Hello,

We build arc-welding cells for makers of seats, exhausts and farm machinery. We need a six-axis welding robot arm, delivered with wire feeder and torch fitted, about 1,500 a year. Two often face each other over one jig, so they work close among clamps.

The arm carries 12 kg at its tool end, with the centre of mass up to 220 mm from the wrist's tilting axis and 90 mm off the last axis. Reach is 1,441 mm, from the upright base axis to the wrist centre. It must sweep 300° about its base, tilt the torch 120° either way and roll it through two full turns. The first three axes must reach 210°/s, and the wrist axes 380°/s, also when they move together. The wire must return to a taught point within 0.1 mm. Ahead of the elbow, with the torch straight, the arm must pass between clamps 220 mm apart, and the torch cable must not catch on them.

Complete, it may weigh 175 kg. It stands on our risers: a 380 mm square top with four M16 studs on a 310 mm square. Our cabinet feeds the motors at 200 V, three-phase, and gives about 1 kW on average. The torch takes 350 A at 60 % duty, with 1.2 mm wire and gas. No welding current may reach the arm.

Expect spatter, grinding dust and two shifts, about 4,000 hours a year. No gear train should need opening in the first five years. If power fails, the arm must hold its pose. If the control fails, the first three axes must not run on past their range.

The maker has turning, milling, grinding, gear cutting, sheet-metal, welding and moulding shops, and suppliers for castings, forgings, extrusions, stampings, sintered parts, heat treatment, coatings, bearings and drives.

Regards,
Cell engineering

# The design

**What the tool asks of each axis**

12 kg weighs 118 N. At 220 mm it loads J5 with 26 N m, and at 90 mm it loads J6 with 11 N m. Both offsets together, √(220² + 90²) = 238 mm, load J4 with 28 N m. I set the lengths first. J2 stands 75 mm ahead of J1, the lower arm is 640 mm, and the forearm axis lies 195 mm above J3 with the wrist 700 mm ahead. Stretched out, that is 75 + 640 + √(195² + 700²) = 1,441.7 mm. The payload then loads J2 with 118 N × 1.587 m = 187 N m and J3 with 118 N × 0.947 m = 112 N m, before the arm's own weight.

**Keeping the torch cable out of the clamps**

| Choice | Taken | Alternative | Why it loses |
|---|---|---|---|
| Torch cable | through 57 mm bores in J4 and J6 | beside the forearm | the arm is 187 mm wide, so 33 mm is left for a loop that must follow every wrist roll |
| Wrist | tilting body carried from one side | fork with a drive in each cheek | two cheeks reaching 122 mm from the centre make 244 mm; the limit is 220 |
| J1 drive | level motor in the base, spur and hypoid gears | hollow reducer with its motor on the turret | a 110 mm square, 192 mm long motor would stand beside the cables' exit |
| Lower arm | carried from one side by the reducer's own bearings | yoke on both sides | the J2 motor lies on that axis out to 206 mm, and the yoke would have to go round it |

The feeder sits behind the elbow, in line with J4. The torch cable runs straight from it through the forearm, arches over the open wrist and enters the flange. It ends in a swivel, so J6 doesn't twist it.

**Motors and ratios**

| Axis | Motor | Ratio | Needed, N m | Rated / peak at the joint, N m |
|---|---|---|---|---|
| J1 | 2 kW | 99 | acceleration only | 440 / 1,300 |
| J2 | 2 kW | 121 | 621, estimate | 655 / 1,850 |
| J3 | 1 kW | 107.66 | 112 + own weight | 245 / 610 |
| J4 | 350 W | 80 | 28 + own weight | 46 / 138 |
| J5 | 350 W | 72 | 26 + 8 from J6's drive + own weight | 32 / 96 |
| J6 | 200 W | 44.8 | 11 | 15 / 45 |

J2 is the tightest main axis in speed too: 240°/s is 40 rpm, and × 121 that is 4,840 rpm of the motor's 5,000. Each axis motor has a spring-applied brake and an absolute encoder. Four cells in the base keep the counts.

**Base, turret and arm**

The J1 spur pair (20 and 90 teeth, module 2) drives a 22:1 hypoid set. Its pinion runs in two taper roller bearings in a steel cartridge, which shims set to the mesh. The turret stands on a crossed roller bearing 90 × 210 × 25, whose open centre takes the cables.

J2 and J3 use cycloidal reducers with their own main bearings. Friction carries the rated torque into the lower arm. At J2, nine M10 screws give 9 × 38 kN × 0.12 × 38 mm = 1,560 N m against a rated 655. Dowels help them at the peak of 1,850 and in an emergency stop.

Steel pins with polyurethane buffers stop J1 to J3 just past their ranges. The J1 post is a slip fit held by a set screw, because it bends in a full-speed crash and must then be changed. The motor's peak alone puts 1,300 / 0.138 = 9.4 kN on it, 73 mm up. That is 450 MPa, and even tempered C45 yields at 430. A bent post lets J1 past its range, so a stronger post has to be sized for the crash energy before release.

**Gears that decide where the wire lands**

The last gears of J4 and J6 have no ratio behind them to hide backlash. Their rings are cut in tempered steel and nitrided, which avoids a quench. They are then ground in the bore and pressed 0.02 mm tight on ground seats. An eccentric carrier sets J4 to 0.02 mm of backlash, and shims set the J6 bevels to 0.03 mm. Both pairs are lapped. The spur pairs of J1, J5 and J6 sit ahead of hypoid sets, so they can run at fixed centres with thinned teeth.

**How the pieces are made at 1,500 a year**

| Pieces | Material | Process and what it asks |
|---|---|---|
| Base | cast iron | sand casting over a core, 9 mm walls; milled |
| Turret, lower arm, elbow, forearm, wrist housing | aluminium A356 | sand casting, because most need cores; 1.3° draft, 3 mm stock |
| Gear cover, gear case, forearm cover, tilting body | aluminium A356 | gravity die casting; these shapes leave a steel die |
| J2, J3 and side covers | ABS V0 | injection moulding, 2.5 mm walls, 2° draft, no slides; side holes cut afterwards |
| Gear plate, gear lid, carrier, clamp plate, torch bracket | aluminium 6061-T6 | milling |
| Seal ring, nose ring, gear pan, wrist cap, torch disc | aluminium 6061-T6 | turning, drilling |
| Spindle, J5 hub, tool flange | 42CrMo4 | turning, ground seats |
| J4 wheel, bevel ring | 42CrMo4 | hobbed or milled, nitrided |
| Other spur gears, cross shaft | 16MnCr5 | hobbed or milled, case-hardened |
| Stops, cable tube, seal sleeve, bearing spacers, keepers, cartridge | steel C45 | turning |
| Motor hood, connector plate, rear cover, cable guard, feeder stay; cable, clip and feeder brackets | steel S235 | laser, bending, powder coat |
| Cable liners, guide tube; torque tube | acetal; PA6 V0 | injection moulding |
| Insulator | phenolic laminate | turning, drilling |
| Backup board | FR4 | etched, parts placed |
| Shims; gaskets | steel DC01; foam, NBR | laser; die cutting |

Motors, reducers, hypoid sets, bearings, seals, feeder, gas valve and torch are bought.

**Current, signals and gas**

350 A at 60 % duty is 271 A rms. Five 16 mm² cores carry it at 3.4 A/mm², and five thin cores bear twist better than one thick one. A 12 mm laminate ring insulates the torch from the flange. Its threaded inserts end 4 mm short of the steel, and the heads of the flange screws end 2 mm short of the torch disc.

The earthed clips on the feeder deck stand an estimated 7.6 mm from the feeder's current bar, or 6.5 mm if they get turned a little. Grinding dust could bridge that and let welding current into the arm, so the feeder's plastic frame is ordered with a 2 mm jacket moulded round the bar. Once the welding lead is bolted on, a PVC cap slips over its lug, the nut and the stud. It leaves 15 mm to each side of the stud for the lug and is open at the top for the lead; shrink sleeve covers the lug's barrel.

The motor harness rises through J1, follows the lower arm in ties and enters the elbow. In the J4 bore a fixed guide tube parts the wrist motors' wires from the torch cable. The welding lead and the feeder lines run beside the harness and skip the top arm bracket, which leaves J3 a long loop.

**Assembly and service**

Base, J1 bearing and turret go together first, then the J1 drive, J2, arm and elbow. The wrist is built and shimmed on a bench and slid into the forearm with its two motors. While the J6 ring gear is pressed on, an anvil holds the cross shaft through a 16 mm way in the tilting body, so the press force bypasses the bearing balls. A sealing cap then shuts the way. Harnesses and covers come last.

The J2, J3 and forearm covers come off for the motors. The connector plate draws out on its cable loops once the J1 motor is unplugged.

**Check against the brief**

| Target | Verdict |
|---|---|
| 12 kg at 220 and 90 mm | with the torch counted in the 12 kg, J6 is within rated torque, and J4 has 18 N m left for the wrist's own weight; missed at J5, at 26 + 11 / 1.4 = 34 N m against 32 before own weight, so it needs a stronger motor and hypoid set; J2, with 5 % estimated margin, J3 and J4 to be tested |
| Reach 1,441 mm | met |
| 300° sweep, 120° tilt, two turns | met by the joints: 340°, 140° each way with this torch, 900°; the torch cable at full tilt is to be tested |
| 210 and 380°/s | within the motors' speeds: slowest are 240 and 430°/s; J2's 621 N m at 210°/s takes 2.3 kW plus gear losses from a 2 kW motor, so the time it can keep that up must be worked out; with J5 at full speed, J6 may be held to 482 instead of 720°/s; to be tested at full load |
| 0.1 mm return | to be tested; missed where the load reverses on the gears of J1 or the wrist axes |
| 220 mm gap | met at 187 mm with the nozzle turned up or down, and at 146 + 65 = 211 mm with it turned to the right; missed with it turned to the left, at 146 + 122 = 268 mm; there J4 must roll half a turn and J6 half a turn back, which sets the 65 mm side opposite the nozzle for 211 mm again; cable to be tested |
| 175 kg | 154 kg budgeted; to be weighed |
| Riser | met: 343 mm foot, 18 mm holes on 310 mm |
| 200 V; 1 kW average | voltage met; draw to be tested |
| 350 A, 1.2 mm wire, insulated arm | sized for it, with the feeder's current bar jacketed and its stud capped; heating and insulation to be tested |
| Spatter and dust | gaskets, lip seals and V0 covers; to be tested |
| Five years, 20,000 h | not shown: J1 needs its torque limited, as below, and reducers like J2's and J3's are rated for 6,000 h at rated torque and 15 rpm; gear and bearing lives to be worked out from the real duty, then tested |
| Holding the pose; stops | brakes and pins fitted; J1's post to be strengthened; all to be tested |

Weak spots I accept, except where I name a change:

- Return accuracy holds only while the load keeps the same tooth flanks together. If it reverses with the wrist bent square, the last J4 gear mesh alone gives 0.02 / 60 × 597 mm = 0.20 mm at the wire. On upright J1 no weight holds the flanks together, and each 0.01 mm of play at its hypoid ring's 82 mm radius gives 0.01 / 82 × 1,442 mm = 0.18 mm at the wrist centre. Gear trains preloaded against play on J1 and J4 to J6 would cure it, at a cost in room, friction and price. Does the buyer need them, or can such points always be taught and reached from the same side? If they are needed, the preload and the room for it in the base, elbow and wrist have to be worked out. The model that follows doesn't have them, and the buyer's answer holds up its release.
- The front J1 pinion bearing lasts an estimated 7,000 h at constant rated torque. At half that torque it lasts ten times as long, so the real duty must be measured. For 20,000 h the controller holds J1's life-weighted mean torque to (7 / 20)^0.3 = 0.73 of rated, which may cost acceleration.
- Beyond 130° of tilt, the controller keeps the torch bracket turned away from the gear case.
- The motor harness is one piece, so one broken wrist wire means changing all of it.

design.py (build123d, millimetres) builds the pieces and their assembly, and ends with product, the parts list, where each made piece names the folder of its shop programs. Its other words: bodies: what moves as one, the first standing still; joins: how the copies of a body hold; joints: a tree, each at 0 in the pose drawn; couples: gears, screws, belts and cables; order: each copy with the way it comes from, and how far; show: about six seconds of the product at work; stands: false if it is held, hung or bolted down; mounted: what a wall, door or bench holds; yearly: how many are made in a year; spec: the ratings, loads, sizes and flows of such a product; drives: what moves each axis; tools: tool points with their payload; harnesses: wires and cables with their ends, holds and runs, cut to length. Part 1 of 5:

FILE: design.py
"""Six-axis hollow-wrist arc welding robot: 12 kg payload, 1441 mm reach, with wire feeder and torch."""

import math
from bisect import bisect
from functools import cache
from itertools import accumulate
from typing import NamedTuple

from build123d import *


# Each link has its own frame: x forward, y to the robot's left, z up, with the lower arm upright and the forearm level.


# ---------------------------------------------------------------- Sides, outlines and patterns

def top(z, x=0, y=0):
    return Plane((x, y, z), (1, 0, 0), (0, 0, 1))


def under(z, x=0, y=0):
    return Plane((x, y, z), (1, 0, 0), (0, 0, -1))


def right(y, x=0, z=0):
    return Plane((x, y, z), (1, 0, 0), (0, -1, 0))


def left(y, x=0, z=0):
    return Plane((x, y, z), (1, 0, 0), (0, 1, 0))


def front(x, y=0, z=0):
    return Plane((x, y, z), (0, 1, 0), (1, 0, 0))


def back(x, y=0, z=0):
    return Plane((x, y, z), (0, 1, 0), (-1, 0, 0))


def polar(radius, angle, about=(0, 0)):
    return about[0] + radius * math.cos(math.radians(angle)), about[1] + radius * math.sin(math.radians(angle))


def circle_of(count, diameter, about=(0, 0), start=0):
    return [polar(diameter / 2, start + 360 * k / count, about) for k in range(count)]


def grid_of(wide, high, about=(0, 0)):
    return [(about[0] + u * wide / 2, about[1] + v * high / 2) for u, v in ((1, 1), (-1, 1), (-1, -1), (1, -1))]


def box_of(u0, u1, v0, v1, radius):
    return [(u0, v0, radius), (u1, v0, radius), (u1, v1, radius), (u0, v1, radius)]


def belt(circles, grow=0):
    """The outline that runs anticlockwise round circles (u, v, radius); a negative radius is a hollow."""
    spans = []
    for (u0, v0, r0), (u1, v1, r1) in zip(circles, [*circles[1:], circles[0]]):
        out = math.degrees(math.atan2(v1 - v0, u1 - u0) - math.acos((r0 - r1) / math.hypot(u1 - u0, v1 - v0)))
        spans.append((polar(r0 + grow, out, (u0, v0)), polar(r1 + grow, out, (u1, v1)), polar(1, out + 90)))
    edges = []
    for (start, end, way), following in zip(spans, [*spans[1:], spans[0]]):
        edges += [Edge.make_line(start, end), Edge.make_tangent_arc(end, way, following[0])]
    return Wire(edges)


def corners(points, grow=0):
    """The outline through corners (u, v, radius), anticlockwise, moved outward by grow."""
    circles = []
    for k, (u, v, radius) in enumerate(points):
        here = Vector(u, v)
        a, b = (here - Vector(points[k - 1][:2])).normalized(), (Vector(points[(k + 1) % len(points)][:2]) - here).normalized()
        radius = max(radius, 1 - grow) if a.cross(b).Z > 0 else -radius
        centre = here + Vector(-a.Y - b.Y, a.X + b.X) * (radius / (1 + a.dot(b)))
        circles.append((centre.X, centre.Y, radius))
    return belt(circles, grow)


def ring(diameter, about=(0, 0)):
    return Wire.make_circle(diameter / 2, Plane((*about, 0)))


def laid_on(side, outline):
    """An outline in a link's own coordinates, on one of its sides."""
    return (side if sum(side.y_dir) > 0 else Plane(side.origin, side.x_dir, -side.z_dir)) * outline


class Cut(NamedTuple):
    """A machined floor: all that stands on it within the outline goes, up to rise."""
    side: Plane
    outline: Wire
    rise: float
    island: Wire = None
    lead: float = 0  # chamfer at the mouth of a bore, or round the top of its island
    d: float = 0


def seat(side, d, rise, island=0, lead=0):
    return Cut(side, side * ring(d), rise, side * ring(island) if island else None, lead, d)


def flat(side, outline, rise):
    return Cut(side, laid_on(side, outline), rise)


class Bolts(NamedTuple):
    """Screws of one size. Each place lies where the thread begins, z toward the head; grip is what the screw clamps."""
    places: list
    m: int
    length: int
    grip: float
    head: str = "Screw"

    def seen_from(self, place):
        return self._replace(places=[Location(place).inverse() * p for p in self.places])

    @property
    def depth(self):
        return math.ceil(self.length - self.grip + 1.5 * PITCH[self.m])


def bolts(side, level, spots, m, length, grip, head="Screw"):
    return Bolts([side(level, *spot).location for spot in spots], m, length, grip, head)


class Gear(NamedTuple):
    module: float
    teeth: int
    width: float
    thin: float  # off each tooth, at the pitch circle
    angle: float = 20
    root: float = 0  # least width of a bevel's gap at the heel

    @property
    def r(self):
        return self.module * self.teeth / 2

    @property
    def tip(self):
        return self.module * (self.teeth + 2)


class Motor(NamedTuple):
    frame: float
    circle: float
    m: int
    flange: float
    pilot: float
    stator: float
    brake: float
    encoder: float
    shaft: float
    collar: float
    reach: float
    end_m: int
    socket: tuple
    sealed: bool = False  # its sockets are round and threaded, for screwed plugs


class Reducer(NamedTuple):
    flange: float
    pilot: float
    output: float
    flange_from: float
    flange_to: float
    case_to: float
    length: float
    room: float


class Cover(NamedTuple):
    rim: list
    rim_y: float
    skirt_y: float
    crown: list
    crown_y: float
    edge: float


# ---------------------------------------------------------------- Sizes

# Axes
J2_X, J2_Z = 75, 450
ARM_LENGTH = 640
J4_RISE = 195
FOREARM_LENGTH = 700
FLANGE_X = 75
PASSAGE = 57
J2_AT, J3_AT, J4_AT, J5_AT = (J2_X, J2_Z), (0, ARM_LENGTH), (0, J4_RISE), (FOREARM_LENGTH, 0)

ARM_LEAN, FOREARM_DIP, WRIST_TILT = -26, 9, 73
ARM = Pos(J2_X, 0, J2_Z) * Rot(0, ARM_LEAN, 0)
ELBOW = ARM * Pos(0, 0, ARM_LENGTH) * Rot(0, FOREARM_DIP - ARM_LEAN, 0)
FOREARM = ELBOW * Pos(0, 0, J4_RISE)
WRIST = FOREARM * Pos(FOREARM_LENGTH, 0, 0) * Rot(0, WRIST_TILT, 0)
TOOL = WRIST * Pos(FLANGE_X, 0, 0)
BASE = TURRET = Location()

# Shop standards
DRAFT = math.tan(math.radians(1.3))
STOCK = 3
PLAY = 0.04  # off the diameter of each pilot
LEAD = 0.5
SHIM = 0.5  # nominal; each shim is picked at assembly, in steps of 0.02
NIP = 0.5  # left under a bearing's retainer, so that its spigot presses on the ring
PRESS = 0.02  # on the diameter of a ground shaft in its gear, or of a needle bearing in its seat
COVER_WALL, COVER_LAP, COVER_DRAFT = 2.5, 14, math.tan(math.radians(2))
COVER_GAP, COVER_RIB = 1.2, 22
FOAM, FOAM_SQUEEZE, GASKET, GASKET_SQUEEZE = 3, 1, 1, 0.2  # closed-cell sponge and rubber sheet under the motors' covers
PITCH = {3: 0.5, 4: 0.7, 5: 0.8, 6: 1, 8: 1.25, 10: 1.5}
CLEARANCE = {3: 3.4, 4: 4.5, 5: 5.5, 6: 6.6, 8: 9, 10: 11}
DOWEL_SLOT, DOWEL_ROOM = 1, {5: 0.3, 8: 0.4, 12: 0.5}  # over a dowel's diameter, in a bought part that sits on a pilot: along its slot, and in its other holes
PINS = ("Dowel", "Diamond pin")
DIAMOND_PRESS, DIAMOND_PLAY = 0.012, 0.02  # a diamond pin's shank is p6, so that it can't turn, and its head e8
DIAMOND_LAND, DIAMOND_WAIST = 1 / 6, 0.75  # in diameters
HEADS = {"Screw": {3: (5.5, 3), 4: (7, 4), 5: (8.5, 5), 6: (10, 6), 8: (13, 8), 10: (16, 10)},  # ISO 4762
         "Button screw": {3: (5.7, 1.65), 4: (7.6, 2.2), 5: (9.5, 2.75), 6: (10.5, 3.3), 8: (14, 4.4)}}  # ISO 7380
WASHERS = {3: (3.2, 12, 1.5), 5: (5.3, 18, 2), 6: (6.4, 17, 3), 8: (8.4, 24, 2)}  # they clamp a gear on its shaft's end, span a slot, or take the thrust of a hypoid gear
KEYS = {8: (2, 1), 12: (4, 1.8), 14: (5, 2.3), 19: (6, 2.8), 30: (8, 3.3)}  # DIN 6885: width, depth in the hub

# Motors, reducers and gears
LARGE_MOTOR = Motor(110, 130, 8, 12, 95, 129, 35, 28, 19, 16, 36, 8, (23, 18))
J3_MOTOR = Motor(80, 90, 5, 9, 70, 100, 32, 26, 14, 6, 30, 6, (18, 14))
SMALL_MOTOR = Motor(60, 70, 4, 7, 50, 56, 26, 22, 8, 10, 19.5, 3, (13, 10))
J4_MOTOR = SMALL_MOTOR._replace(socket=(12, 8), sealed=True)  # it stands in the open: M12 power and M8 sockets to IEC 61076-2
J6_MOTOR = Motor(40, 46, 3, 5, 30, 66, 26, 22, 8, 10, 19.5, 3, (13, 10))
MOTOR_PILOT = 2.5
# Outlines, masses and ratings are those of the RV-80N and RV-25N; the bolt patterns are made to order
J2_REDUCER = Reducer(189, 160, 134, 22, 46, 58, 74, 40)
J3_REDUCER = Reducer(133, 113, 94, 18, 38, 48, 62, 28)
# The first stages run at fixed centres and are case-hardened after hobbing, so their teeth leave room for the quench
J1_PINION, J1_WHEEL = Gear(2, 20, 20.5, 0.09), Gear(2, 90, 18, 0.09)
WRIST_PINION, WRIST_WHEEL = Gear(0.8, 20, 10, 0.035), Gear(0.8, 40, 8, 0.035)
# The last stages are set to a backlash of 0.02 (J4, by its eccentric carrier) and 0.03 (the J6 bevels, by a shim behind each).
# Their rings run true: they are cut in tempered steel from the rough-ground bore, are nitrided and never quenched, and are pressed on ground seats with that bore ground to size.
J4_PINION, J4_WHEEL = Gear(1.25, 24, 16, 0.01), Gear(1.25, 96, 15, 0.01)
BEVEL_PINION, BEVEL_WHEEL = Gear(4, 15, 7, 0.015, 25, 4.05), Gear(4, 21, 7, 0.015, 25)
J1_HYPOID, J5_HYPOID, J6_HYPOID, J4_PLANETARY, J2_RATIO, J3_RATIO = 22, 36, 16, 20, 121, 107.66

# Bearings and seals: bore, outside, width
J1_BEARING, J5_BEARING, J6_BEARING, J4_BEARING = (90, 210, 25), (35, 95, 15), (80, 96, 8), (85, 110, 13)
B32207, B7201, B71902 = (35, 72, 24.25), (12, 32, 10), (15, 28, 7)  # preloaded back to back: pairs, and of the last two tandem pairs
CONE_WIDE, CONE_CHAMFER, CUP_WIDE, CUP_BORE, CUP_ANGLE = 23, 1.5, 19, 53, 21  # the rings of the 32207 B, ISO 355 5DC
LOCK_NUT, LOCK_NUT_PITCH = (30, 44, 10.7), 1.5  # GUK M30x1.5
NK1716, HK1210 = (17, 25, 16), (12, 16, 10)
J1_SEAL, TUBE_SEAL, J4_SEAL = (140, 165, 12), (65, 80, 8), (95, 110, 9)
SHAFT_SEAL, HUB_SEAL = (17, 28, 7), (18, 24, 4)  # they keep the oil of the wrist's hypoids from the greased gears
J5_SEAL, FLANGE_SEAL, SLEEVE_SEAL = (90, 100, 5), (85, 95, 5), (60, 65, 4)  # moulded to order
SHIMS = {"Shim": (12, 18), "Cross shim": (15, 21)}  # DIN 988

# Stops of J1 to J3: steel pins, each with a buffer on its neck. Those of J2 and J3 are pressed in; the post of J1 slips into the iron
BUFFER, STOP_NECK, STOP_TIGHT, OVERRUN = (20, 28, 14), 15, 0.05, 0.7
STOP_POST, STOP_POST_PLAY, STOP_POST_SUNK, STOP_PIN, STOP_PIN_SUNK = 25, 0.1, 65, 22, 36
J1_RANGE, J2_RANGE = (-170, 170), (-90, 145)
J3_RANGE = (-200, 85)

# Base
FOOT, FOOT_HIGH, FOOT_CORNER = 343, 22, 16
ANCHORS, ANCHOR_HOLE = grid_of(310, 310), 18  # for M16 studs; their nuts clear the gear plate
BASE_PLAN = [(138, -120, 14), (138, 105, 30), (95, 167, 40), (-98, 167, 40), (-168, 85, 40), (-168, -82, 30), (-126, -120, 30)]
BASE_WALL, SKIRT_FROM, SKIRT_TO, BASE_TOP, BASE_RING = 9, 183, 233, 264, 244
GEAR_FACE, PLATE_FACE, SHELF_TOP, NOSE_TOP = -124, -172, 185, 241
NOSE_HALF = 42
BASE_BLOCKS = [(box_of(-72, 150, -133, -96, 12), 181), (box_of(-24, 114, -132.5, -62, 12), 248), (box_of(84, 143, -132, -92, 8), 206),  # pads of the gear plate
               (box_of(60, 166, -127, 122, 14), SHELF_TOP), (box_of(96, 171, -NOSE_HALF, NOSE_HALF, 14), NOSE_TOP),  # shelf over the motor, nose
               (box_of(-179, -130, -101, 101, 12), 180)]  # pad of the connector plate
J1_TOP = BASE_TOP + 3
J1_SEAT_Z = J1_TOP - J1_BEARING[2]
CHAMBER, CHAMBER_FLOOR, CHAMBER_UNDER, PAN, PAN_PILOT = 170, 171, 163, 159, 132
MOTOR_NICHE = [(55, 44, 5), (200, 44, 5), (200, 170, 5), (162, 170, 5), (156, 164, 5), (91, 164, 10), (55, 128, 10)]
PLATE_WINDOW = box_of(-80, 80, 52, 160, 8)
CLIP_BAR_OUT, CLIP_BAR_Z, CLIP_BAR_THICK, CLIP_STEM, CLIP_FOOT = 88, 92, 4, (8, 42), 28
CLIP_BAR = box_of(-CLIP_BAR_OUT - 9, -CLIP_BAR_OUT + 9, -47, 73, 4)
CLIP_BRACKET = Pos(PLATE_FACE, 0, CLIP_BAR_Z) * Rot(0, 180, 0)
# The J1 pinion runs in a cartridge: the cups bear on its rib, and a nut clamps the cones on their spacer. Lengths from the gear face, outward
CARTRIDGE_SEAT, CARTRIDGE_SUNK, CARTRIDGE_FLANGE, CARTRIDGE_THICK, CARTRIDGE_LEDGE = 82, 38, 116, 6, 5
PINION_COLLAR, PINION_COLLAR_Z, RIB_BORE, RIB_WIDE = 43, -36, 60, 9
RIB_FROM = PINION_COLLAR_Z + B32207[2]
CONES_END = RIB_FROM + RIB_WIDE + B32207[2]
J1_SHAFT_AT, J1_MESH = (45, 190), -50
J1_MOTOR_AT = polar(J1_PINION.r + J1_WHEEL.r, J1_MESH, J1_SHAFT_AT)
J1_MOTOR_SPIN, FLANGE_RELIEF = 45, [(*spot, 12) for spot in circle_of(4, 163, J1_MOTOR_AT)]  # a side of the motor's flange faces the cartridge
DRAIN_AT = polar(16, -90, J1_MOTOR_AT)
GEAR_PLATE = [(*J1_SHAFT_AT, 114), (-52, 58, 16), (J1_MOTOR_AT[0], 42, 12), (191, 54, 12), (191, 173, 12), (171, 196, -11)]
GEAR_PLATE_THICK, GEAR_PLATE_HOLE = 15, 45
GEAR_COVER_FACE = GEAR_FACE - GEAR_PLATE_THICK
GEAR_COVER = [(*J1_SHAFT_AT, 113), (*J1_MOTOR_AT, 45)]
GEAR_COVER_RIM, GEAR_COVER_DEEP, GEAR_COVER_WALL, GEAR_COVER_BOSS, NUT_ROOM = 17, 30, 6, 92, 36
STOP_POST_SEAT, STOP_POST_HIGH = top(NOSE_TOP, 138, 0), 80  # the post bends in a crash at full speed, and is then renewed
SEAL_FLANGE, SEAL_NECK, SEAL_TOP = 9, 200, 286
HOOD_FRONT, HOOD_BACK, HOOD_LOW, HOOD_LEFT, HOOD_THICK, HOOD_NOTCH = 205, 141, 30, 124, 3, (172, 46, 16)
PLATE_OUTLINE, PLATE_THICK = box_of(-94, 94, 38, 175, 6), 4
MAIN_SOCKET_AT, BATTERY_AT, EARTH_AT = (-23, 73), (-36, 128), (68, 102)
WELD_SOCKET_AT, FEED_SOCKET_AT, GAS_SOCKET_AT, ENCODER_SOCKET_AT = (65, 72), (66, 146), (66, 122), (28, 142)

J1_BEARING_BOLTS = bolts(top, J1_SEAT_Z, circle_of(12, 187, start=7.5), 8, 30, 16)
SEAL_RING_BOLTS = bolts(top, BASE_TOP, circle_of(6, 226, start=30), 6, 20, SEAL_FLANGE)
PAN_BOLTS = bolts(under, CHAMBER_UNDER, circle_of(6, 147, start=30), 5, 10, 5)
GEAR_PLATE_BOLTS = bolts(right, GEAR_FACE, [(-45, 60), (30, 60), (-35, 165), (124, 194)], 8, 20, 7)
CARTRIDGE_SIDE = right(GEAR_FACE, *J1_SHAFT_AT)
CARTRIDGE_BOLTS = bolts(right, GEAR_FACE, circle_of(5, 100, J1_SHAFT_AT, 135), 8, 25, CARTRIDGE_LEDGE + SHIM + CARTRIDGE_THICK)  # through the gear plate, into the iron
STOP_POST_SCREW = bolts(left, (STOP_POST - STOP_POST_PLAY) / 2 + 25, [(STOP_POST_SEAT.origin.X, NOSE_TOP - 36)], 8, 25, 0, "Set screw")
GEAR_COVER_BOLTS = bolts(right, GEAR_COVER_FACE, [*(polar(105, J1_MESH + a, J1_SHAFT_AT) for a in range(45, 360, 45)), polar(37, J1_MESH + 60, J1_MOTOR_AT), polar(37, J1_MESH - 60, J1_MOTOR_AT)], 6, 30, 19)
GEAR_DOWELS = bolts(right, GEAR_FACE, [(-8, 60), (96, 232)], 6, 16, 8, "Dowel")
J1_MOTOR_BOLTS = bolts(left, GEAR_FACE, circle_of(4, LARGE_MOTOR.circle, J1_MOTOR_AT, 45 + J1_MOTOR_SPIN), 8, 25, LARGE_MOTOR.flange)
HOOD_BOLTS = bolts(top, SHELF_TOP, [(151, -95), (151, 58), (151, 98)], 5, 10, HOOD_THICK, "Button screw")
PLATE_BOLTS = bolts(back, PLATE_FACE, grid_of(172, 121, (0, 106.5)), 5, 12, PLATE_THICK)
MAIN_SOCKET_BOLTS = bolts(back, PLATE_FACE - PLATE_THICK, grid_of(130, 32, MAIN_SOCKET_AT), 4, 8, 4.5)
CLIP_BRACKET_BOLTS = bolts(front, PLATE_FACE, [(16, 112), (34, 112)], 5, 8, CLIP_BAR_THICK, "Button screw")
BATTERY_BOLTS = bolts(back, PLATE_FACE - PLATE_THICK, [(BATTERY_AT[0] + u, BATTERY_AT[1]) for u in (-36.5, 36.5)], 4, 8, 4)
J1_PLUGS = bolts(right, GEAR_COVER_FACE - GEAR_COVER_DEEP - GEAR_COVER_WALL - 5, [polar(33, 120, J1_SHAFT_AT), DRAIN_AT], 8, 10, 0, "Button screw")  # oil level and drain

BASE_CUTS = [
    flat(under(0), corners(box_of(-FOOT / 2, FOOT / 2, -FOOT / 2, FOOT / 2, FOOT_CORNER), 12), 5),
    seat(under(CHAMBER_UNDER), 164, 5), seat(top(CHAMBER_UNDER - 1), PAN_PILOT, 12),
    seat(top(BASE_TOP), BASE_RING + 10, 5), seat(top(J1_SEAT_Z), J1_BEARING[1] + 2 * PLAY, BASE_TOP - J1_SEAT_Z, lead=LEAD),
    flat(right(GEAR_FACE), corners(box_of(-115, 200, 27, 275, 34)), 12),
    seat(CARTRIDGE_SIDE.offset(-CARTRIDGE_SUNK), CARTRIDGE_SEAT, CARTRIDGE_SUNK, lead=LEAD),
    flat(back(PLATE_FACE), corners(box_of(-140, 140, 34, 215, 34)), 10)]

# Turret
HUB, HUB_FROM, HUB_TO, HUB_PILOT, TURRET_NECK = 200, 288, 322, 6, 132.1
SHOULDER, SHOULDER_FACE, J2_OUTPUT, J2_MOTOR_FACE = 208, -82, -87, 14
PEDESTAL = [(6, 318, 6), (88, 318, 20), (113, 332, 20), (146, 384, 8), (6, 420, 6)]
REAR_WALL, REAR_WALL_Y = [(-88, 315, 8), (30, 315, 8), (30, 470, 8), (-88, 438, 16)], (-66, -36)
CABLE_WAY = [(-110, 323, 4), (29, 323, 4), (29, 346, 10), (-33, 412, 20), (-33, 480, 4), (-110, 480, 4)]
TURRET_BLOCKS = [([(88, 520, 6), (122, 520, 6), (122, 565, 6), (88, 565, 6)], -76, 0),  # boss of the upper eye bolt
                 ([(126, 372, 5), (142, 349, 5), (168, 368, 5), (150, 394, 5)], -74, 0),  # mastering lug
                 (box_of(-76, -50, 310, 340, 6), 0, 56),  # boss of the lower eye bolt
                 ([(-146, 306, 6), (-80, 306, 6), (-80, 330, 6), (-108, 330, 8), (-126, 345, 6), (-146, 345, 6)], -8.5, 8.5)]  # J1 stop lug
LUG_BUTTRESS, LUG_BUTTRESS_Z = [(0, -130), (8, -129), (17, -120), (26, -112)], (307, 322)  # half width and reach
J2_COVER = Cover([(52, 331, 30), (198, 331, 44), (198, 555, 112), (-20, 555, 24), (-20, 398, 30)], 0, 52,
                 [(62, 364, 30), (160, 364, 40), (160, 530, 66), (-4, 530, 26), (-4, 425, 30)], 210, 20)
TUBE_END, TUBE_COLLAR, RING_GEAR_FACE, TRUMPET = 146, 74, 207, 14
# One liner suits the bores of J1 and J4: a bell mouth at the end where the cables are fixed, and two barbed tongues that catch behind the other
LINER, LINER_LONG, LINER_WALL, LINER_BELL, LINER_NOSE, BARB, TONGUE, SLIT = PASSAGE - 0.4, 125, 1.6, 7, 18, 0.8, (10, 24), 1.6
TUBE_DRAFT = math.tan(math.radians(0.55))
TUBE_SEAT_TOP = TUBE_END + LINER_LONG + LINER_NOSE + 1
J2_STOP_RADIUS, J2_STOP_ANGLES = 113, (-112, -90)  # leaning back, leaning forward
J2_STOP_SEATS = [right(SHOULDER_FACE, *polar(J2_STOP_RADIUS, a, J2_AT)) for a in J2_STOP_ANGLES]

J1_RING_BOLTS = bolts(under, J1_TOP, circle_of(12, 112, start=15), 8, 60, 43)
J1_RING_DOWELS = bolts(under, J1_TOP, circle_of(2, 112), 8, 50, 42, "Dowel")  # they also keep the ring gear on the bearing until the turret is bolted on
J2_CASE_BOLTS = bolts(right, J2_OUTPUT + J2_REDUCER.flange_to, circle_of(12, 174, J2_AT, 15), 8, 40, J2_REDUCER.flange_to - J2_REDUCER.flange_from)
J2_MOTOR_BOLTS = bolts(left, J2_MOTOR_FACE, circle_of(4, LARGE_MOTOR.circle, J2_AT, 45), 8, 25, LARGE_MOTOR.flange)
J2_PLUGS = bolts(left, J2_MOTOR_FACE, circle_of(2, 126, J2_AT, 90), 6, 10, 0, "Button screw")  # grease in and out
TURRET_SCREW = bolts(right, REAR_WALL_Y[0], [(-32, 346)], 6, 10, 0, "Button screw")  # shuts a hole for dress clamps
EYE_BOLTS = Bolts([top(562, 105, -58).location, top(338, -63, 43).location], 8, 13, 0)

TURRET_CUTS = [
    seat(under(J1_TOP - HUB_PILOT), 160, 5), seat(under(J1_TOP), 170, HUB_PILOT, J1_BEARING[0] - PLAY, LEAD),
    seat(under(HUB_FROM), 212, HUB_FROM - J1_TOP, TURRET_NECK, LEAD), seat(under(TUBE_SEAT_TOP), TUBE_SEAL[0], TUBE_SEAT_TOP - J1_TOP + HUB_PILOT, lead=LEAD),
    flat(right(SHOULDER_FACE), corners(box_of(-45, 195, HUB_TO + 2, 570, 12)), 5),
    seat(right(J2_OUTPUT + J2_REDUCER.flange_to, *J2_AT), J2_REDUCER.flange + 1, J2_OUTPUT + J2_REDUCER.flange_to - SHOULDER_FACE, lead=LEAD),
    seat(right(J2_OUTPUT + J2_REDUCER.case_to + 1, *J2_AT), J2_REDUCER.pilot, J2_REDUCER.case_to + 1 - J2_REDUCER.flange_to, lead=LEAD),
    flat(left(J2_MOTOR_FACE), corners(J2_COVER.rim, 6), 5), seat(left(-12, *J2_AT), LARGE_MOTOR.pilot, J2_MOTOR_FACE + 12, lead=LEAD),
    *(seat(Plane(p), 21, 4) for p in EYE_BOLTS.places), *(seat(side.offset(-STOP_PIN_SUNK), STOP_PIN, STOP_PIN_SUNK, lead=LEAD) for side in J2_STOP_SEATS)]

# Lower arm. Rows: z, back, front, outer side, inner side, fullness (inner, outer), parting
ARM_PARTING, ARM_WALL = -128, 7
ARM_ROWS = [(*row, (7, 5), ARM_PARTING) for row in [
    (-83, -83, 83, -178, -90), (30, -88, 74, -178, -90), (78, -97, 55, -176, -90), (125, -106, 37, -172, -90), (200, -119, 14, -168, -90),
    (290, -128, -1, -165, -90), (390, -131, -8, -162, -90), (490, -122, -3, -160, -90), (570, -98, 16, -160, -90), (610, -80, 40, -158, -91), (660, -46, 52, -152, -93)]]
ARM_PLANE = Plane((0, 0, 0), (0, 0, 1), (0, 1, 0))
J3_OUTPUT, OUTPUT_PILOT = -47, 3
ARM_HUB = [(173, J2_OUTPUT + OUTPUT_PILOT + STOCK), (175, ARM_PARTING), (174, -131), (140, -143)]  # diameter, y
ARM_HEAD = [(116, J3_OUTPUT + OUTPUT_PILOT + STOCK), (120, -74), (134, -88), (136, ARM_PARTING), (134, -144), (128, -153), (116, -158), (96, -160.5)]
ARM_SCOOP, ARM_SCOOP_FLOOR = [(-22, -28, 8), (-50, -100, 8), (70, -84, 8)], -146
CORE_HOLE_AT, CORE_HOLE, ARM_PAD_Y = (-59, 511), 56, -88
ARM_PADS = [(-92, 464), (-100, 413), (-96, 262), (-87, 211)]
ARM_PANELS, ARM_PANEL_Y = [box_of(-108, -27, 311, 393, 3), [(-80, 134, 3), (0, 134, 3), (-17, 224, 3), (-68, 224, 3), (-68, 192, 18), (-94, 192, 3)]], -89  # lands for the foundry's marks
J3_STOP_RADIUS, J3_STOP_ANGLE, J3_STOP_END = 84, 10, -86
J2_LUG_Y, J3_LUG_Y, LUG_HALF, LUG_BACK = -85, -69, 11, 30
STOP_LUGS = [lug for way, pin, j2, j3 in zip((-1, 1), J2_STOP_ANGLES, J2_RANGE, J3_RANGE) for lug in (
    ((0, 0), J2_STOP_RADIUS, pin + j2 + way * OVERRUN, way, 68, J2_LUG_Y), (J3_AT, J3_STOP_RADIUS, J3_STOP_ANGLE - j3 - way * OVERRUN, -way, 36, J3_LUG_Y))]
ARM_BRACKETS = [(-121, 538, 162), (-130, 231, 187), (-89, -20, 195)]  # middle of the two bosses, and the way that they face
BRACKET_SPAN, BRACKET_LONG, BRACKET_WIDE, BRACKET_THICK, BRACKET_RISE, BUNDLE_GAP = 62, 80, 60, 2.5, 6, 30
ARM_BRACKET_SEATS = [Plane((x, ARM_PARTING, z), (polar(1, a - 90)[0], 0, polar(1, a - 90)[1]), (polar(1, a)[0], 0, polar(1, a)[1])).location for x, z, a in ARM_BRACKETS]
ARM_BRACKET_PLACES = [place * Pos(0, 0, rise) for place, rise in zip(ARM_BRACKET_SEATS, (BRACKET_RISE, BRACKET_RISE, 0))]
ARM_BOSSES = [place * Pos(u * BRACKET_SPAN / 2, 0, 0) for place in ARM_BRACKET_SEATS for u in (-1, 1)]

J2_OUTPUT_BOLTS = bolts(left, J2_OUTPUT, circle_of(9, 76), 10, 80, 62)
J3_OUTPUT_BOLTS = bolts(left, J3_OUTPUT, circle_of(8, 54, J3_AT), 8, 65, 50)
J2_DOWELS = bolts(left, J2_OUTPUT, circle_of(4, 112, start=15), 12, 40, 22, "Dowel")  # they carry the torque of an emergency stop
J3_DOWELS = bolts(left, J3_OUTPUT, circle_of(4, 76, J3_AT, 22.5), 8, 24, 12, "Dowel")
ARM_BRACKET_BOLTS, HUB_BRACKET_BOLTS = Bolts(ARM_BOSSES[:4], 6, 20, BRACKET_RISE + BRACKET_THICK, "Button screw"), Bolts(ARM_BOSSES[4:], 6, 12, BRACKET_THICK, "Button screw")
ARM_PAD_TAPS = bolts(left, ARM_PAD_Y, ARM_PADS, 8, 10, 0)

ARM_CUTS = [
    seat(left(J2_OUTPUT + OUTPUT_PILOT), 184, 5), seat(left(J2_OUTPUT), J2_REDUCER.output, OUTPUT_PILOT, lead=LEAD),
    seat(left(J3_OUTPUT + OUTPUT_PILOT, *J3_AT), 128, 5), seat(left(J3_OUTPUT, *J3_AT), J3_REDUCER.output, OUTPUT_PILOT, lead=LEAD),
    seat(left(ARM_PAD_Y - 2, *CORE_HOLE_AT), CORE_HOLE + 6, 5), seat(left(ARM_PAD_Y - 14, *CORE_HOLE_AT), CORE_HOLE, 12, lead=LEAD)]

# Elbow
ELBOW_DRUM, ELBOW_FACE, J3_MOTOR_FACE = 150, -42, 38
CONE_BACK, CONE_NOSE, LID_FACE, GEAR_FLOOR, J4_SHOULDER = 85, 222, 130, 158, 164
J4_MESH = -15 * 360 / J4_WHEEL.teeth
J4_MOTOR_AT = polar(J4_PINION.r + J4_WHEEL.r, J4_MESH, J4_AT)
# Rows of the cone: x, radius, top of the ridge, radius of the ridge, radius round the pinion
CONE_ROWS = [(CONE_BACK - STOCK, 85, 327, 40, 42), (130, 85, 325, 40, 41), (165, 81, 318, 40, 36), (198, 76, 293, 44, 24), (CONE_NOSE + STOCK + 1, 71, 272, 48, 10)]
NECK = [(-6, -72, 8), (44, -56, 30), (182, 42, 40), (217, 132, 20), (205, 178, 8), (82, 178, 8), (82, 92, 14), (-6, 66, 8)]
NECK_Y = (-42, 22)
FEEDER_SEAT, FEEDER_PAD = 93, box_of(-48, 52, 40, 97, 6)
SIDE_COVER = Cover([(89, 30, 12), (143, 30, 30), (189, 76, 40), (212, 147, 40), (200, 202, 24), (140, 234, 30), (89, 234, 12)], 88, 108,
                   [(93, 58, 12), (134, 58, 24), (165, 89, 30), (184, 147, 30), (176, 184, 20), (134, 206, 24), (93, 206, 12)], 136, 6)
J3_COVER = Cover([(-100, -62, 16), (26, -62, 16), (66, -4, 20), (66, 58, 14), (-106, 58, 16)], J3_MOTOR_FACE - COVER_LAP, 60,
                 [(-93, -50, 18), (23, -50, 18), (52, -8, 20), (52, 50, 16), (-98, 50, 18)], 212, 12)
GEAR_LID, LID_THICK = [(*J4_AT, 76), (*J4_MOTOR_AT, 32)], 12
GEAR_ROOM = [(*J4_AT, 64), (*J4_MOTOR_AT, 24)]
GREASE_ROOM = [(140, 250, 3), (156, 250, 3), (156, 260, 3), (195, 260, 4), (195, 279, 4), (166, 299, 6), (140, 299, 4)]
GEARBOX, GEARBOX_LONG, GEARBOX_PILOT, GEARBOX_SHAFT = 60, 55, 40, 14
# The carrier holds the gearbox and a bearing beyond the pinion. Its spigot is eccentric across the line of centres, so turning it sets the mesh
CARRIER_THICK, CARRIER_SPIGOT, CARRIER_BORE, CARRIER_WINDOW, CARRIER_SLOT, ECCENTRIC, STUB_X = 8, 40, 34, 125, 11, 1, 152.5
CARRIER_FACE = LID_FACE - LID_THICK
CARRIER_BACK, CARRIER_END, CARRIER_AT = CARRIER_FACE - CARRIER_THICK, STUB_X + HK1210[2], polar(ECCENTRIC, J4_MESH + 90, J4_MOTOR_AT)
CARRIER_EARS = [polar(40, J4_MESH + 180 + a, J4_MOTOR_AT) for a in (-54, 54)]
CARRIER_FLANGE = [(*J4_MOTOR_AT, 32), *((*spot, 10) for spot in CARRIER_EARS)]
J4_GEARBOX = front(CARRIER_BACK, *J4_MOTOR_AT).location
J4_GEAR_X, SPINDLE_END, NOSE_RING, NOSE_RING_THICK = 136, 241, 140, 14
REAR_COVER, REAR_COVER_THICK = [(*J4_AT, 84), (0, 287, 39), (-0.1, J4_RISE, 84), (-32, 112, 8)], 2
# The guide tube stands still on the rear cover, and parts the torch cable from the wires that wind round it
GUIDE, GUIDE_WALL, GUIDE_FLANGE, GUIDE_END, GUIDE_SEAT = 31, 1.8, 2.5, 262, CONE_BACK - REAR_COVER_THICK
GUIDE_BACK, GUIDE_TIP = GUIDE_SEAT - GUIDE_FLANGE, GUIDE - 2 * TUBE_DRAFT * (GUIDE_END - GUIDE_SEAT)
GUIDE_BORE = [(GUIDE + 4, GUIDE_BACK, 0), (GUIDE - 2 * GUIDE_WALL, GUIDE_BACK, 3), (GUIDE_TIP - 2 * GUIDE_WALL, GUIDE_END, 1.2), (GUIDE_TIP + 1, GUIDE_END, 0)]
GUIDE_EARS = [polar(40, J4_MESH + a, J4_AT) for a in (90, 180, 270)]
HARNESS_HOLE, HARNESS_IN, HARNESS_OUT = 24, (52, 86), (58, 76)
J3_STOP_SEAT = right(NECK_Y[0] + 2, *polar(J3_STOP_RADIUS, J3_STOP_ANGLE))

J3_CASE_BOLTS = bolts(right, J3_OUTPUT + J3_REDUCER.flange_to, circle_of(12, 123, start=15), 5, 30, J3_REDUCER.flange_to - J3_REDUCER.flange_from)
J3_MOTOR_BOLTS = bolts(left, J3_MOTOR_FACE, circle_of(4, J3_MOTOR.circle, start=45), 5, 20, J3_MOTOR.flange)
J3_PLUGS = bolts(left, J3_MOTOR_FACE, circle_of(2, 93, start=90), 5, 8, 0, "Button screw")  # grease in and out
NOSE_BOLTS = bolts(front, CONE_NOSE, circle_of(6, 126, J4_AT, 30), 5, 20, 8)
LID_BOLTS = bolts(back, LID_FACE, [polar(70, J4_MESH + a, J4_AT) for a in range(50, 360, 65)], 5, 20, LID_THICK)
LID_DOWELS = bolts(back, LID_FACE, [polar(70, J4_MESH + a, J4_AT) for a in (82, 212)], 4, 12, 6, "Dowel")
GEARBOX_BOLTS = bolts(front, CARRIER_BACK, circle_of(4, 52, J4_MOTOR_AT, J4_MESH + 45), 5, 12, 3)
CARRIER_BOLTS = bolts(back, CARRIER_FACE, CARRIER_EARS, 6, 20, CARRIER_THICK + WASHERS[6][2])
J4_MOTOR_BOLTS = bolts(back, CARRIER_BACK - GEARBOX_LONG, circle_of(4, J4_MOTOR.circle, J4_MOTOR_AT, 45), 4, 16, J4_MOTOR.flange)
REAR_COVER_BOLTS = bolts(back, CONE_BACK, [(-38, 280), (38, 280), (-32, 112)], 4, 10, REAR_COVER_THICK, "Button screw")
GUIDE_BOLTS = bolts(back, GUIDE_SEAT, GUIDE_EARS, 4, 8, GUIDE_FLANGE, "Button screw")
DECK_THICK = 5
DECK_BOLTS = bolts(top, FEEDER_SEAT, grid_of(50, 40, (5, -6)), 6, 16, DECK_THICK, "Button screw")
J4_PLUG = bolts(top, 312, [(152, 0)], 8, 10, 0, "Button screw")
J4_VENT = Bolts([Plane((187, 15, 300.5), z_dir=(2, 1, 2.4)).location], 6, 6, 0, "Set screw")  # lets the air out while the chamber is filled
NOSE_PLUG = Bolts([Plane((211.5, 39.5, 262.5), z_dir=(2, 3, 3)).location], 6, 10, 0, "Button screw")  # shuts a hole for dress clamps
PAD_PLUG_SEAT, PAD_PLUG, PAD_PLUG_DEEP = left(23, -28, 76), 18, 3
NECK_PAD_TAPS = bolts(right, NECK_Y[0] - 4, [(78, 58), (98, 74)], 6, 8, 0)
NECK_TAP = bolts(right, NECK_Y[0], [(44, 70)], 6, 8, 0)
NECK_SIDE_TAPS = bolts(left, NECK_Y[1], [(78, 0), (78, -20), (100, 17), (100, -3)], 5, 8, 0)
GUARD_LONG, GUARD_LEG, GUARD_CORNER, GUARD_THICK, GUARD_Y = 110, 32, 18, 2, -20
CHIN_FROM, CHIN_TO = (Vector(x, GUARD_Y, z) for x, z, _ in NECK[1:3])
CHIN_OUT = Vector(0, 1, 0).cross(CHIN_TO - CHIN_FROM).normalized()
GUARD = Plane((CHIN_FROM + CHIN_TO) / 2 + CHIN_OUT * (DRAFT * GUARD_Y), CHIN_FROM - CHIN_TO, Vector(0, DRAFT, 0) - CHIN_OUT).location
GUARD_HOLES = bolts(under, 0, [(-40, -2), (40, -2)], 5, 10, GUARD_THICK, "Button screw")
GUARD_TAPS = bolts(right, GUARD_CORNER - GUARD_THICK, [(-47, -20), (-33, -20)], 4, 8, 0, "Button screw")  # for a dress clamp
GUARD_BOLTS, GUARD_SCREWS = (b.seen_from(GUARD.inverse()) for b in (GUARD_HOLES, GUARD_TAPS))
TIE_MOUNT_SEAT = right(GUARD_CORNER - GUARD_THICK, 22, -19)

ELBOW_CUTS = [
    seat(right(ELBOW_FACE), ELBOW_DRUM + 4, 5),
    seat(right(J3_OUTPUT + J3_REDUCER.flange_to), J3_REDUCER.flange + 1, J3_OUTPUT + J3_REDUCER.flange_to - ELBOW_FACE, lead=LEAD),
    seat(right(J3_OUTPUT + J3_REDUCER.case_to + 1), J3_REDUCER.pilot, J3_REDUCER.case_to + 1 - J3_REDUCER.flange_to, lead=LEAD),
    flat(left(J3_MOTOR_FACE), corners(J3_COVER.rim, 8), 5), seat(left(14), J3_MOTOR.pilot, J3_MOTOR_FACE - 14, lead=LEAD),
    seat(front(CONE_NOSE, *J4_AT), 190, 5), seat(front(J4_SHOULDER, *J4_AT), J4_BEARING[1], CONE_NOSE - J4_SHOULDER, lead=LEAD),
    *(flat(back(CONE_BACK), corners(box_of(-100, 100, *span, 12)), 5) for span in ((116, 340), (103, 140))), flat(back(LID_FACE), belt(GEAR_LID, 1), 5),
    flat(top(FEEDER_SEAT), corners(box_of(-62, 56, -56, 42, 10)), 5), seat(Plane(J4_PLUG.places[0]), 20, 16),
    seat(J3_STOP_SEAT, STOP_PIN + 4, 4), seat(J3_STOP_SEAT.offset(-STOP_PIN_SUNK), STOP_PIN, STOP_PIN_SUNK, lead=LEAD)]

# Forearm
FOREARM_ROOT, FOREARM_FLANGE, FOREARM_END, FOREARM_TUBE, FOREARM_HIGH, FOREARM_WALL = 238, 254, 532, 126, 130, 6
PARTITION, PARTITION_THICK, COVER_FACE, FOREARM_SIDE, MOTOR_ROOM = -29, 4.5, -80, -118, 106
SCOOP = [(394, 90, 2), (398, 22, 50), (470, PARTITION, 90), (580, PARTITION, 2), (580, 90, 2)]
COVER_FROM, COVER_END, COVER_SEAT, FOREARM_COVER_WALL = 257, FOREARM_END - FOAM + FOAM_SQUEEZE, COVER_FACE - GASKET + GASKET_SQUEEZE, 4
CASE_GASKET = [(FOREARM_SIDE + FOREARM_COVER_WALL + 0.5, 45, 3), (-97, 52.5, 3), (COVER_FACE, 53, 1), (COVER_FACE, 63.5, 1), (-89, 62, 3), (FOREARM_SIDE, 50.5, 4)]  # the end of the cover
BAY_END, BAY_SIDE, BAY_WALL, GROMMET, GROMMET_AT = 328, -57, 6, 20, (-44, 0)  # the bay shuts the motors off from the cable passage
CASE_THICK, CASE_POCKET = 24, 17.5
WRIST_ROOT = FOREARM_END + CASE_THICK
CASE_BACK = [(-14, -58, 7), (-14, -34, 4), (-30, -22, 20), (-30, 22, 20), (-14, 34, 4), (-14, 58, 7), (-32, 66, 12), (-82, 65, 14), (-119, 52, 6), (-119, -52, 6), (-82, -65, 14), (-32, -66, 12)]

CASE_FRONT = [(-15, -54, 7), (-15, -35, 4), (-31, -23, 20), (-31, 23, 20), (-15, 35, 4), (-15, 54, 7), (-33, 57, 12), (-82, 56, 14), (-118, 44, 18), (-118, -44, 18), (-82, -56, 14), (-33, -57, 12)]
J5_SHAFT_AT, J6_SHAFT_AT, J5_MESH, J6_MESH = (-88, -20), (-92, 20), 0, 28
J5_MOTOR_AT = polar(WRIST_PINION.r + WRIST_WHEEL.r, J5_MESH, J5_SHAFT_AT)
J6_MOTOR_AT = polar(WRIST_PINION.r + WRIST_WHEEL.r, J6_MESH, J6_SHAFT_AT)
CASE_LUGS = [(-22, -46), (-22, 46)]

SPINDLE_BOLTS = bolts(front, SPINDLE_END, circle_of(7, 76, start=180), 6, 25, FOREARM_FLANGE - SPINDLE_END)  # the first is driven through the hole of the grommet
J4_WHEEL_BOLTS = bolts(back, J4_SHOULDER + 0.5, circle_of(8, 75), 5, 40, J4_SHOULDER + 0.5 - J4_GEAR_X)
CASE_BOLTS = bolts(front, FOREARM_END, [*CASE_LUGS, (-70, -58.5), (-70, 58.5)], 5, 20, 7)
CASE_DOWELS = bolts(front, FOREARM_END, [(-45, -58), (-45, 58)], 4, 12, 6, "Dowel")
CASE_PLUGS = Bolts([side(z, 546, -86).location for side, z in ((top, 55), (under, -55))], 6, 10, 0, "Button screw")  # one for each spur pair
FOREARM_COVER_BOLTS = bolts(right, COVER_FACE, [(x, z) for x in (282, 390, 508) for z in (-60, 60)], 4, 16, 8)
ROOT_PAD, ROOT_PAD_Y = box_of(242, 284, -8, 22, 4), 65
FOREARM_TAPS = Bolts([left(*spot).location for spot in ((PARTITION, 500, 12), (PARTITION, 500, -12), (ROOT_PAD_Y, 276, 10))], 5, 4, 0, "Set screw")  # blanked until a cable guide is fitted
FOREARM_PIN_HOLES, PIN_HOLE = [left(PARTITION, 518, z) for z in (-28, 28)], (3, 2)
J5_MOTOR_BOLTS = bolts(back, FOREARM_END, circle_of(4, SMALL_MOTOR.circle, J5_MOTOR_AT, 45), 4, 12, SMALL_MOTOR.flange)
J6_MOTOR_BOLTS = bolts(back, FOREARM_END, circle_of(2, J6_MOTOR.circle, J6_MOTOR_AT, 135), 3, 12, J6_MOTOR.flange)

FOREARM_CUTS = [
    seat(back(FOREARM_ROOT), 176, 5), seat(back(SPINDLE_END), J4_SEAL[0], SPINDLE_END - FOREARM_ROOT, lead=LEAD),
    seat(back(FOREARM_FLANGE + 1), PASSAGE + 2, FOREARM_FLANGE + 1 - SPINDLE_END, lead=LEAD),
    flat(front(FOREARM_END), corners(box_of(-100, 5, -85, 85, 26)), 5), flat(right(COVER_FACE), corners(box_of(235, 560, -85, 85, 26)), 5),
    flat(right(PARTITION - PARTITION_THICK + 0.5), corners(box_of(420, 545, -51.5, 11.5, 8)), 3)]  # clears the J5 motor
FOREARM_COVER_CUTS = [flat(left(COVER_SEAT), corners(box_of(235, 560, -85, 85, 26)), 5), flat(front(COVER_END), corners(box_of(-140, -55, -85, 85, 26)), 5)]
CASE_CUTS = [
    flat(back(FOREARM_END), corners(box_of(-135, 2, -82, 82, 26)), 5), flat(front(WRIST_ROOT), corners(box_of(-135, 2, -82, 82, 26)), 5),
    *(seat(back(FOREARM_END + 3, *at), motor.pilot, 3, lead=LEAD) for at, motor in ((J5_MOTOR_AT, SMALL_MOTOR), (J6_MOTOR_AT, J6_MOTOR))),
    *(flat(front(WRIST_ROOT - CASE_POCKET), belt([(*wheel, 19), (*pinion, 11)]), CASE_POCKET) for wheel, pinion in ((J5_SHAFT_AT, J5_MOTOR_AT), (J6_SHAFT_AT, J6_MOTOR_AT))),
    *(seat(Plane(p), 15, 10) for p in CASE_PLUGS.places)]
MOTOR_COLLAR_HOLE = 19

# Wrist. Rows: x, half the height, outer side, inner side
WRIST_PARTING = -80
WRIST_ROWS = [(x, -half, half, outer, inner, (5, 3.4), WRIST_PARTING) for x, half, outer, inner in [
    (WRIST_ROOT - STOCK - 1, 55, -117, -47), (578, 51, -116, -52), (612, 43, -113, -60), (650, 47, -111, -61), (690, 52, -108, -62)]]
WRIST_DRUM, WRIST_INNER, WRIST_WEB, CAP_FACE, WRIST_CHAMBER, WRIST_FLANGE = 116, -57, -80, -110, 88, 10
J5_SEAT_Y = WRIST_INNER - J5_BEARING[2]
J5_COLLAR, J5_COLLAR_Y = 106, WRIST_INNER + J5_SEAL[2]  # holds the J5 seal
KEEPER_THREAD, KEEPER_PITCH, KEEPER_GRIP, KEEPER_LONG, NEEDLE_END, SHAFT_WAY = 35, 1.5, 7.5, 12, 98, 18  # depths from the root
KEEPER_TAPPED, THRUST_END, NEEDLE_SEAT = KEEPER_GRIP + 1.5 * KEEPER_PITCH, KEEPER_LONG + 2 * B7201[2], NK1716[1] - 2 * PRESS
SHAFT_SEAL_END = THRUST_END + 2 + SHAFT_SEAL[2]
TILT_SQUARE, TILT_CORNER, TILT_BACK, TILT_WALL, TILT_FACE, CLAMP_THICK = 106, 35, 14, 7, 60, 8
EAR, EAR_INNER, EAR_FACE, EAR_BORE, EAR_FLOOR, BEVEL_ROOM = 92, -28, -50, 68, -33.5, 90
HUB_END, CROSS_SHAFT_END, CROSS_SEAT = -95, -110, 14
# An anvil reaches the cross shaft's head through the ear while the J6 ring gear is pressed on; a sealing cap then shuts the way
ANVIL_WAY, EAR_CAP, EAR_LEDGE = 16, (20, 4), 1
EAR_CAP_SEAT, EAR_CAP_SUNK = left(EAR_FLOOR + EAR_LEDGE), 3
RETAINER_SPIGOT = 2  # of the clamp plate and the nose ring
SLEEVE_SEAL_X, J6_SEAT_X = TILT_BACK + TILT_WALL - SLEEVE_SEAL[2], TILT_FACE - RETAINER_SPIGOT - J6_BEARING[2]
BEVEL_BACK = J6_SEAT_X - SHIM - 2 * NIP
TILT_OUTLINE = box_of(-TILT_SQUARE / 2, TILT_SQUARE / 2, -TILT_SQUARE / 2, TILT_SQUARE / 2, TILT_CORNER)

WRIST_INNER_BOLTS = bolts(front, WRIST_ROOT, [(-39, z) for z in (-36, -12, 12, 36)], 5, 20, WRIST_FLANGE)
WRIST_OUTER_BOLTS = bolts(back, WRIST_ROOT, [(-102, -39), (-102, 41)], 5, 35, CASE_THICK)
SHAFT_PLACES = [back(WRIST_ROOT, *spot).location * Rot(0, 0, -mesh) for spot, mesh in ((J5_SHAFT_AT, J5_MESH), (J6_SHAFT_AT, J6_MESH))]
J5_BEARING_BOLTS = bolts(left, J5_SEAT_Y, circle_of(8, 83, J5_AT), 4, 16, 10)
CAP_BOLTS = bolts(right, CAP_FACE, circle_of(6, 101, J5_AT), 4, 12, 4, "Button screw")
J5_RING_BOLTS = bolts(right, WRIST_INNER, circle_of(8, 45), 4, 25, 19)
J5_RING_DOWELS = bolts(right, WRIST_INNER, circle_of(2, 45, start=22.5), 5, 28, 22, "Dowel")
HUB_BOLTS = bolts(right, EAR_FACE, [polar(39, a) for a in (48, 100, 153, -153, -100, -48)], 4, 10, 3, "Button screw")
HUB_DOWELS = bolts(right, EAR_FACE, [polar(39, a) for a in (74, -126)], 4, 12, 5, "Dowel")
CLAMP_BOLTS = bolts(front, TILT_FACE, circle_of(4, 109, start=45), 4, 12, 4)
BEVEL_BOLTS = bolts(front, BEVEL_BACK, circle_of(6, 69), 4, 25, 18)
FLANGE_BOLTS = bolts(front, FLANGE_X, circle_of(6, 70, start=30), 5, 12, 5)
FLANGE_DOWEL = bolts(front, FLANGE_X, [polar(35, 254)], 3, 10, 5, "Dowel")
WRIST_DOWELS = bolts(back, WRIST_ROOT, [(-70, -46), (-52, 26)], 4, 12, 6, "Dowel")

WRIST_CUTS = [
    flat(back(WRIST_ROOT), corners(box_of(-135, -15, -75, 75, 26)), 5),
    seat(left(J5_COLLAR_Y, *J5_AT), WRIST_DRUM + 8, 5), seat(left(WRIST_INNER, *J5_AT), WRIST_DRUM + 8, J5_SEAL[2], J5_COLLAR, LEAD),
    seat(left(WRIST_INNER, *J5_AT), J5_SEAL[1], J5_SEAL[2], lead=LEAD), seat(left(J5_SEAT_Y, *J5_AT), J5_BEARING[1], J5_BEARING[2], lead=LEAD),
    seat(left(WRIST_WEB - 1, *J5_AT), 75, 9), flat(left(-46), corners(box_of(WRIST_ROOT + WRIST_FLANGE, WRIST_ROOT + 40, -62, 62, 10)), 15),
    seat(right(CAP_FACE, *J5_AT), WRIST_DRUM + 2, 8), seat(right(WRIST_WEB, *J5_AT), WRIST_CHAMBER, WRIST_WEB - CAP_FACE, lead=LEAD)]
TILT_CUTS = [
    seat(front(TILT_FACE), 150, 5), seat(front(J6_SEAT_X), J6_BEARING[1], TILT_FACE - J6_SEAT_X, lead=LEAD),
    seat(front(TILT_BACK + TILT_WALL), BEVEL_ROOM, J6_SEAT_X - TILT_BACK - TILT_WALL), seat(front(SLEEVE_SEAL_X), SLEEVE_SEAL[1], SLEEVE_SEAL[2]), seat(front(TILT_BACK - 1), SLEEVE_SEAL[0] + 1, 4),
    seat(right(J5_COLLAR_Y + 0.7), J5_COLLAR + 2, 6), seat(right(EAR_FACE), EAR + 4, 8), seat(right(EAR_FLOOR), EAR_BORE, EAR_FLOOR - EAR_FACE, lead=LEAD)]

# Torch mount, from the flange
MOUNT, INSULATOR_THICK, INSULATOR_BORE, DISC_END, DISC_BORE, TORCH_BRACKET_WIDE = 92, 12, 48, 37, 42, 44
TORCH_SEAT = -53
TORCH_BRACKET = [(DISC_END, -45, 1), (78, -77, 6), (174, -71, 5), (174, TORCH_SEAT, 1), (98, TORCH_SEAT, 8), (84, -35, 4), (48, -21, 3), (DISC_END, -21, 1)]
DISC_SPOTS = circle_of(6, 70)
DISC_BOLTS, INSERTS = bolts(front, INSULATOR_THICK, DISC_SPOTS, 5, 25, 17), bolts(front, INSULATOR_THICK, DISC_SPOTS, 8, 8, 0)  # the inserts end 4 short of the flange
TORCH_BRACKET_BOLTS = bolts(front, DISC_END, [(-7, -32), (7, -32)], 6, 30, 16)
HEAD_POCKET = flat(top(-38), corners(box_of(DISC_END + TORCH_BRACKET_BOLTS.grip, 100, -17, 17, 4)), 20)
DISC_DOWEL = bolts(back, INSULATOR_THICK, [polar(40, 45)], 4, 12, 6, "Dowel")
TORCH_BRACKET_DOWELS = bolts(front, DISC_END, [(-11, -39.5), (11, -39.5)], 4, 12, 6, "Dowel")
TORCH_DOWELS = bolts(top, TORCH_SEAT, [(116, 12), (162, -12)], 6, 16, 8, "Dowel")
TORCH_BOLTS = bolts(under, TORCH_SEAT, [(124, 0), (158, 0)], 6, 20, 11)
TORCH_INLET, NECK_FROM, NECK_STRAIGHT, NECK_RADIUS, NECK_BEND, NECK_TAIL, NOZZLE_LONG, STICK_OUT = 58, 283, 22, 95, 42, 52, 100, 30
# The torque tube is screwed to the tilting body; the pins of the inlet's collar lie in the slots at its end
TORQUE_WALL, TORQUE_FLANGE, TORQUE_PILOT_X, TORQUE_EARS = 2.5, 3, TILT_BACK + 1.2, [polar(40, a) for a in (-110, 0, 110)]
COLLAR, COLLAR_FROM, COLLAR_TO, COLLAR_PIN, COLLAR_PIN_X = 29.6, DISC_END + 2, TORCH_INLET + 12, 6, TORCH_INLET + 6
TORQUE_BORE = [(64, TILT_BACK - TORQUE_FLANGE, 0), (54, TILT_BACK - TORQUE_FLANGE, 8), (32.4, 28, 50), (COLLAR + 0.4, FLANGE_X + COLLAR_TO, 0)]
TORQUE_BOLTS = bolts(back, TILT_BACK, TORQUE_EARS, 4, 10, TORQUE_FLANGE, "Button screw")
NECK_ARC_END = polar(NECK_RADIUS, 90 - NECK_BEND, (NECK_FROM + NECK_STRAIGHT, -NECK_RADIUS))
NECK_END = polar(NECK_TAIL, -NECK_BEND, NECK_ARC_END)
NOZZLE = Pos(NECK_END[0], 0, NECK_END[1]) * Rot(0, 90 + NECK_BEND, 0)

# Feeder bracket
DECK_BACK, DECK_FRONT, DECK_RIGHT, DECK_LEFT, APRON_FRONT, APRON_Y, APRON_LOW = -236, 46, -35, 38, -116, 44, 44
DECK_TOP = FEEDER_SEAT + DECK_THICK
FEEDER_BOLTS = bolts(under, DECK_TOP, grid_of(110, 40, (-160, -6)), 6, 12, DECK_THICK)
VALVE_BOLTS = bolts(right, APRON_Y + DECK_THICK, [(-172, 56), (-148, 56)], 4, 10, DECK_THICK)
APRON_HOLES = [(-186, 70), (-160, 72), (-134, 70)]
STAY, STAY_THICK = [(-232, 66, 6), (-194, 66, 6), (-194, 88, 6), (-212, 138, 5), (-232, 138, 5)], 3
STAY_BOLTS, STAY_TOP_BOLT = (bolts(left, APRON_Y + DECK_THICK, spots, 6, 10, STAY_THICK, "Button screw") for spots in ([(-222, 76), (-204, 76)], [(-222, 128)]))


def on_skirt(cover, k, share, rise):
    """A place inside a cover's skirt, z outward and y toward the rim: the side of the rim, how far along it, and how far from it."""
    a, b = (Vector(u, 0, v) for u, v, _ in (cover.rim[k], cover.rim[(k + 1) % len(cover.rim)]))
    along = (b - a).normalized()
    out = Vector(along.Z, 0, -along.X)
    return Plane(a + (b - a) * share + Vector(0, cover.rim_y + rise, 0) - out * (COVER_DRAFT * rise), along, out + Vector(0, COVER_DRAFT, 0))


def cover_bolts(cover, picks):
    return Bolts([on_skirt(cover, *pick, COVER_LAP / 2).location for pick in picks], 4, 10, COVER_WALL, "Button screw")


J2_COVER_BOLTS = cover_bolts(J2_COVER, [(1, 0.25), (2, 0.58), (2, 0.8), (3, 0.25)])
J3_COVER_BOLTS = cover_bolts(J3_COVER, [(0, 0.3), (1, 0.5), (4, 0.3)])
SIDE_COVER_BOLTS = cover_bolts(SIDE_COVER, [(0, 0.5), (3, 0.32), (3, 0.68), (5, 0.5)])

# The covers go on and off past the harness by a notch from the rim, which a slit grommet fills
NOTCH_RISE, NOTCH = 33, [(0, 0, HARNESS_HOLE / 2), (0, 54, HARNESS_HOLE / 2 + 3)]
J2_ENTRY, J3_ENTRY = on_skirt(J2_COVER, 3, 0.44, NOTCH_RISE), on_skirt(J3_COVER, 3, 0.2, NOTCH_RISE)
J2_COVER_NOTCH, J3_COVER_NOTCH = (Cut(side, side * belt(NOTCH), 3 * COVER_WALL) for side in (J2_ENTRY.offset(-COVER_WALL), J3_ENTRY.offset(-COVER_WALL)))
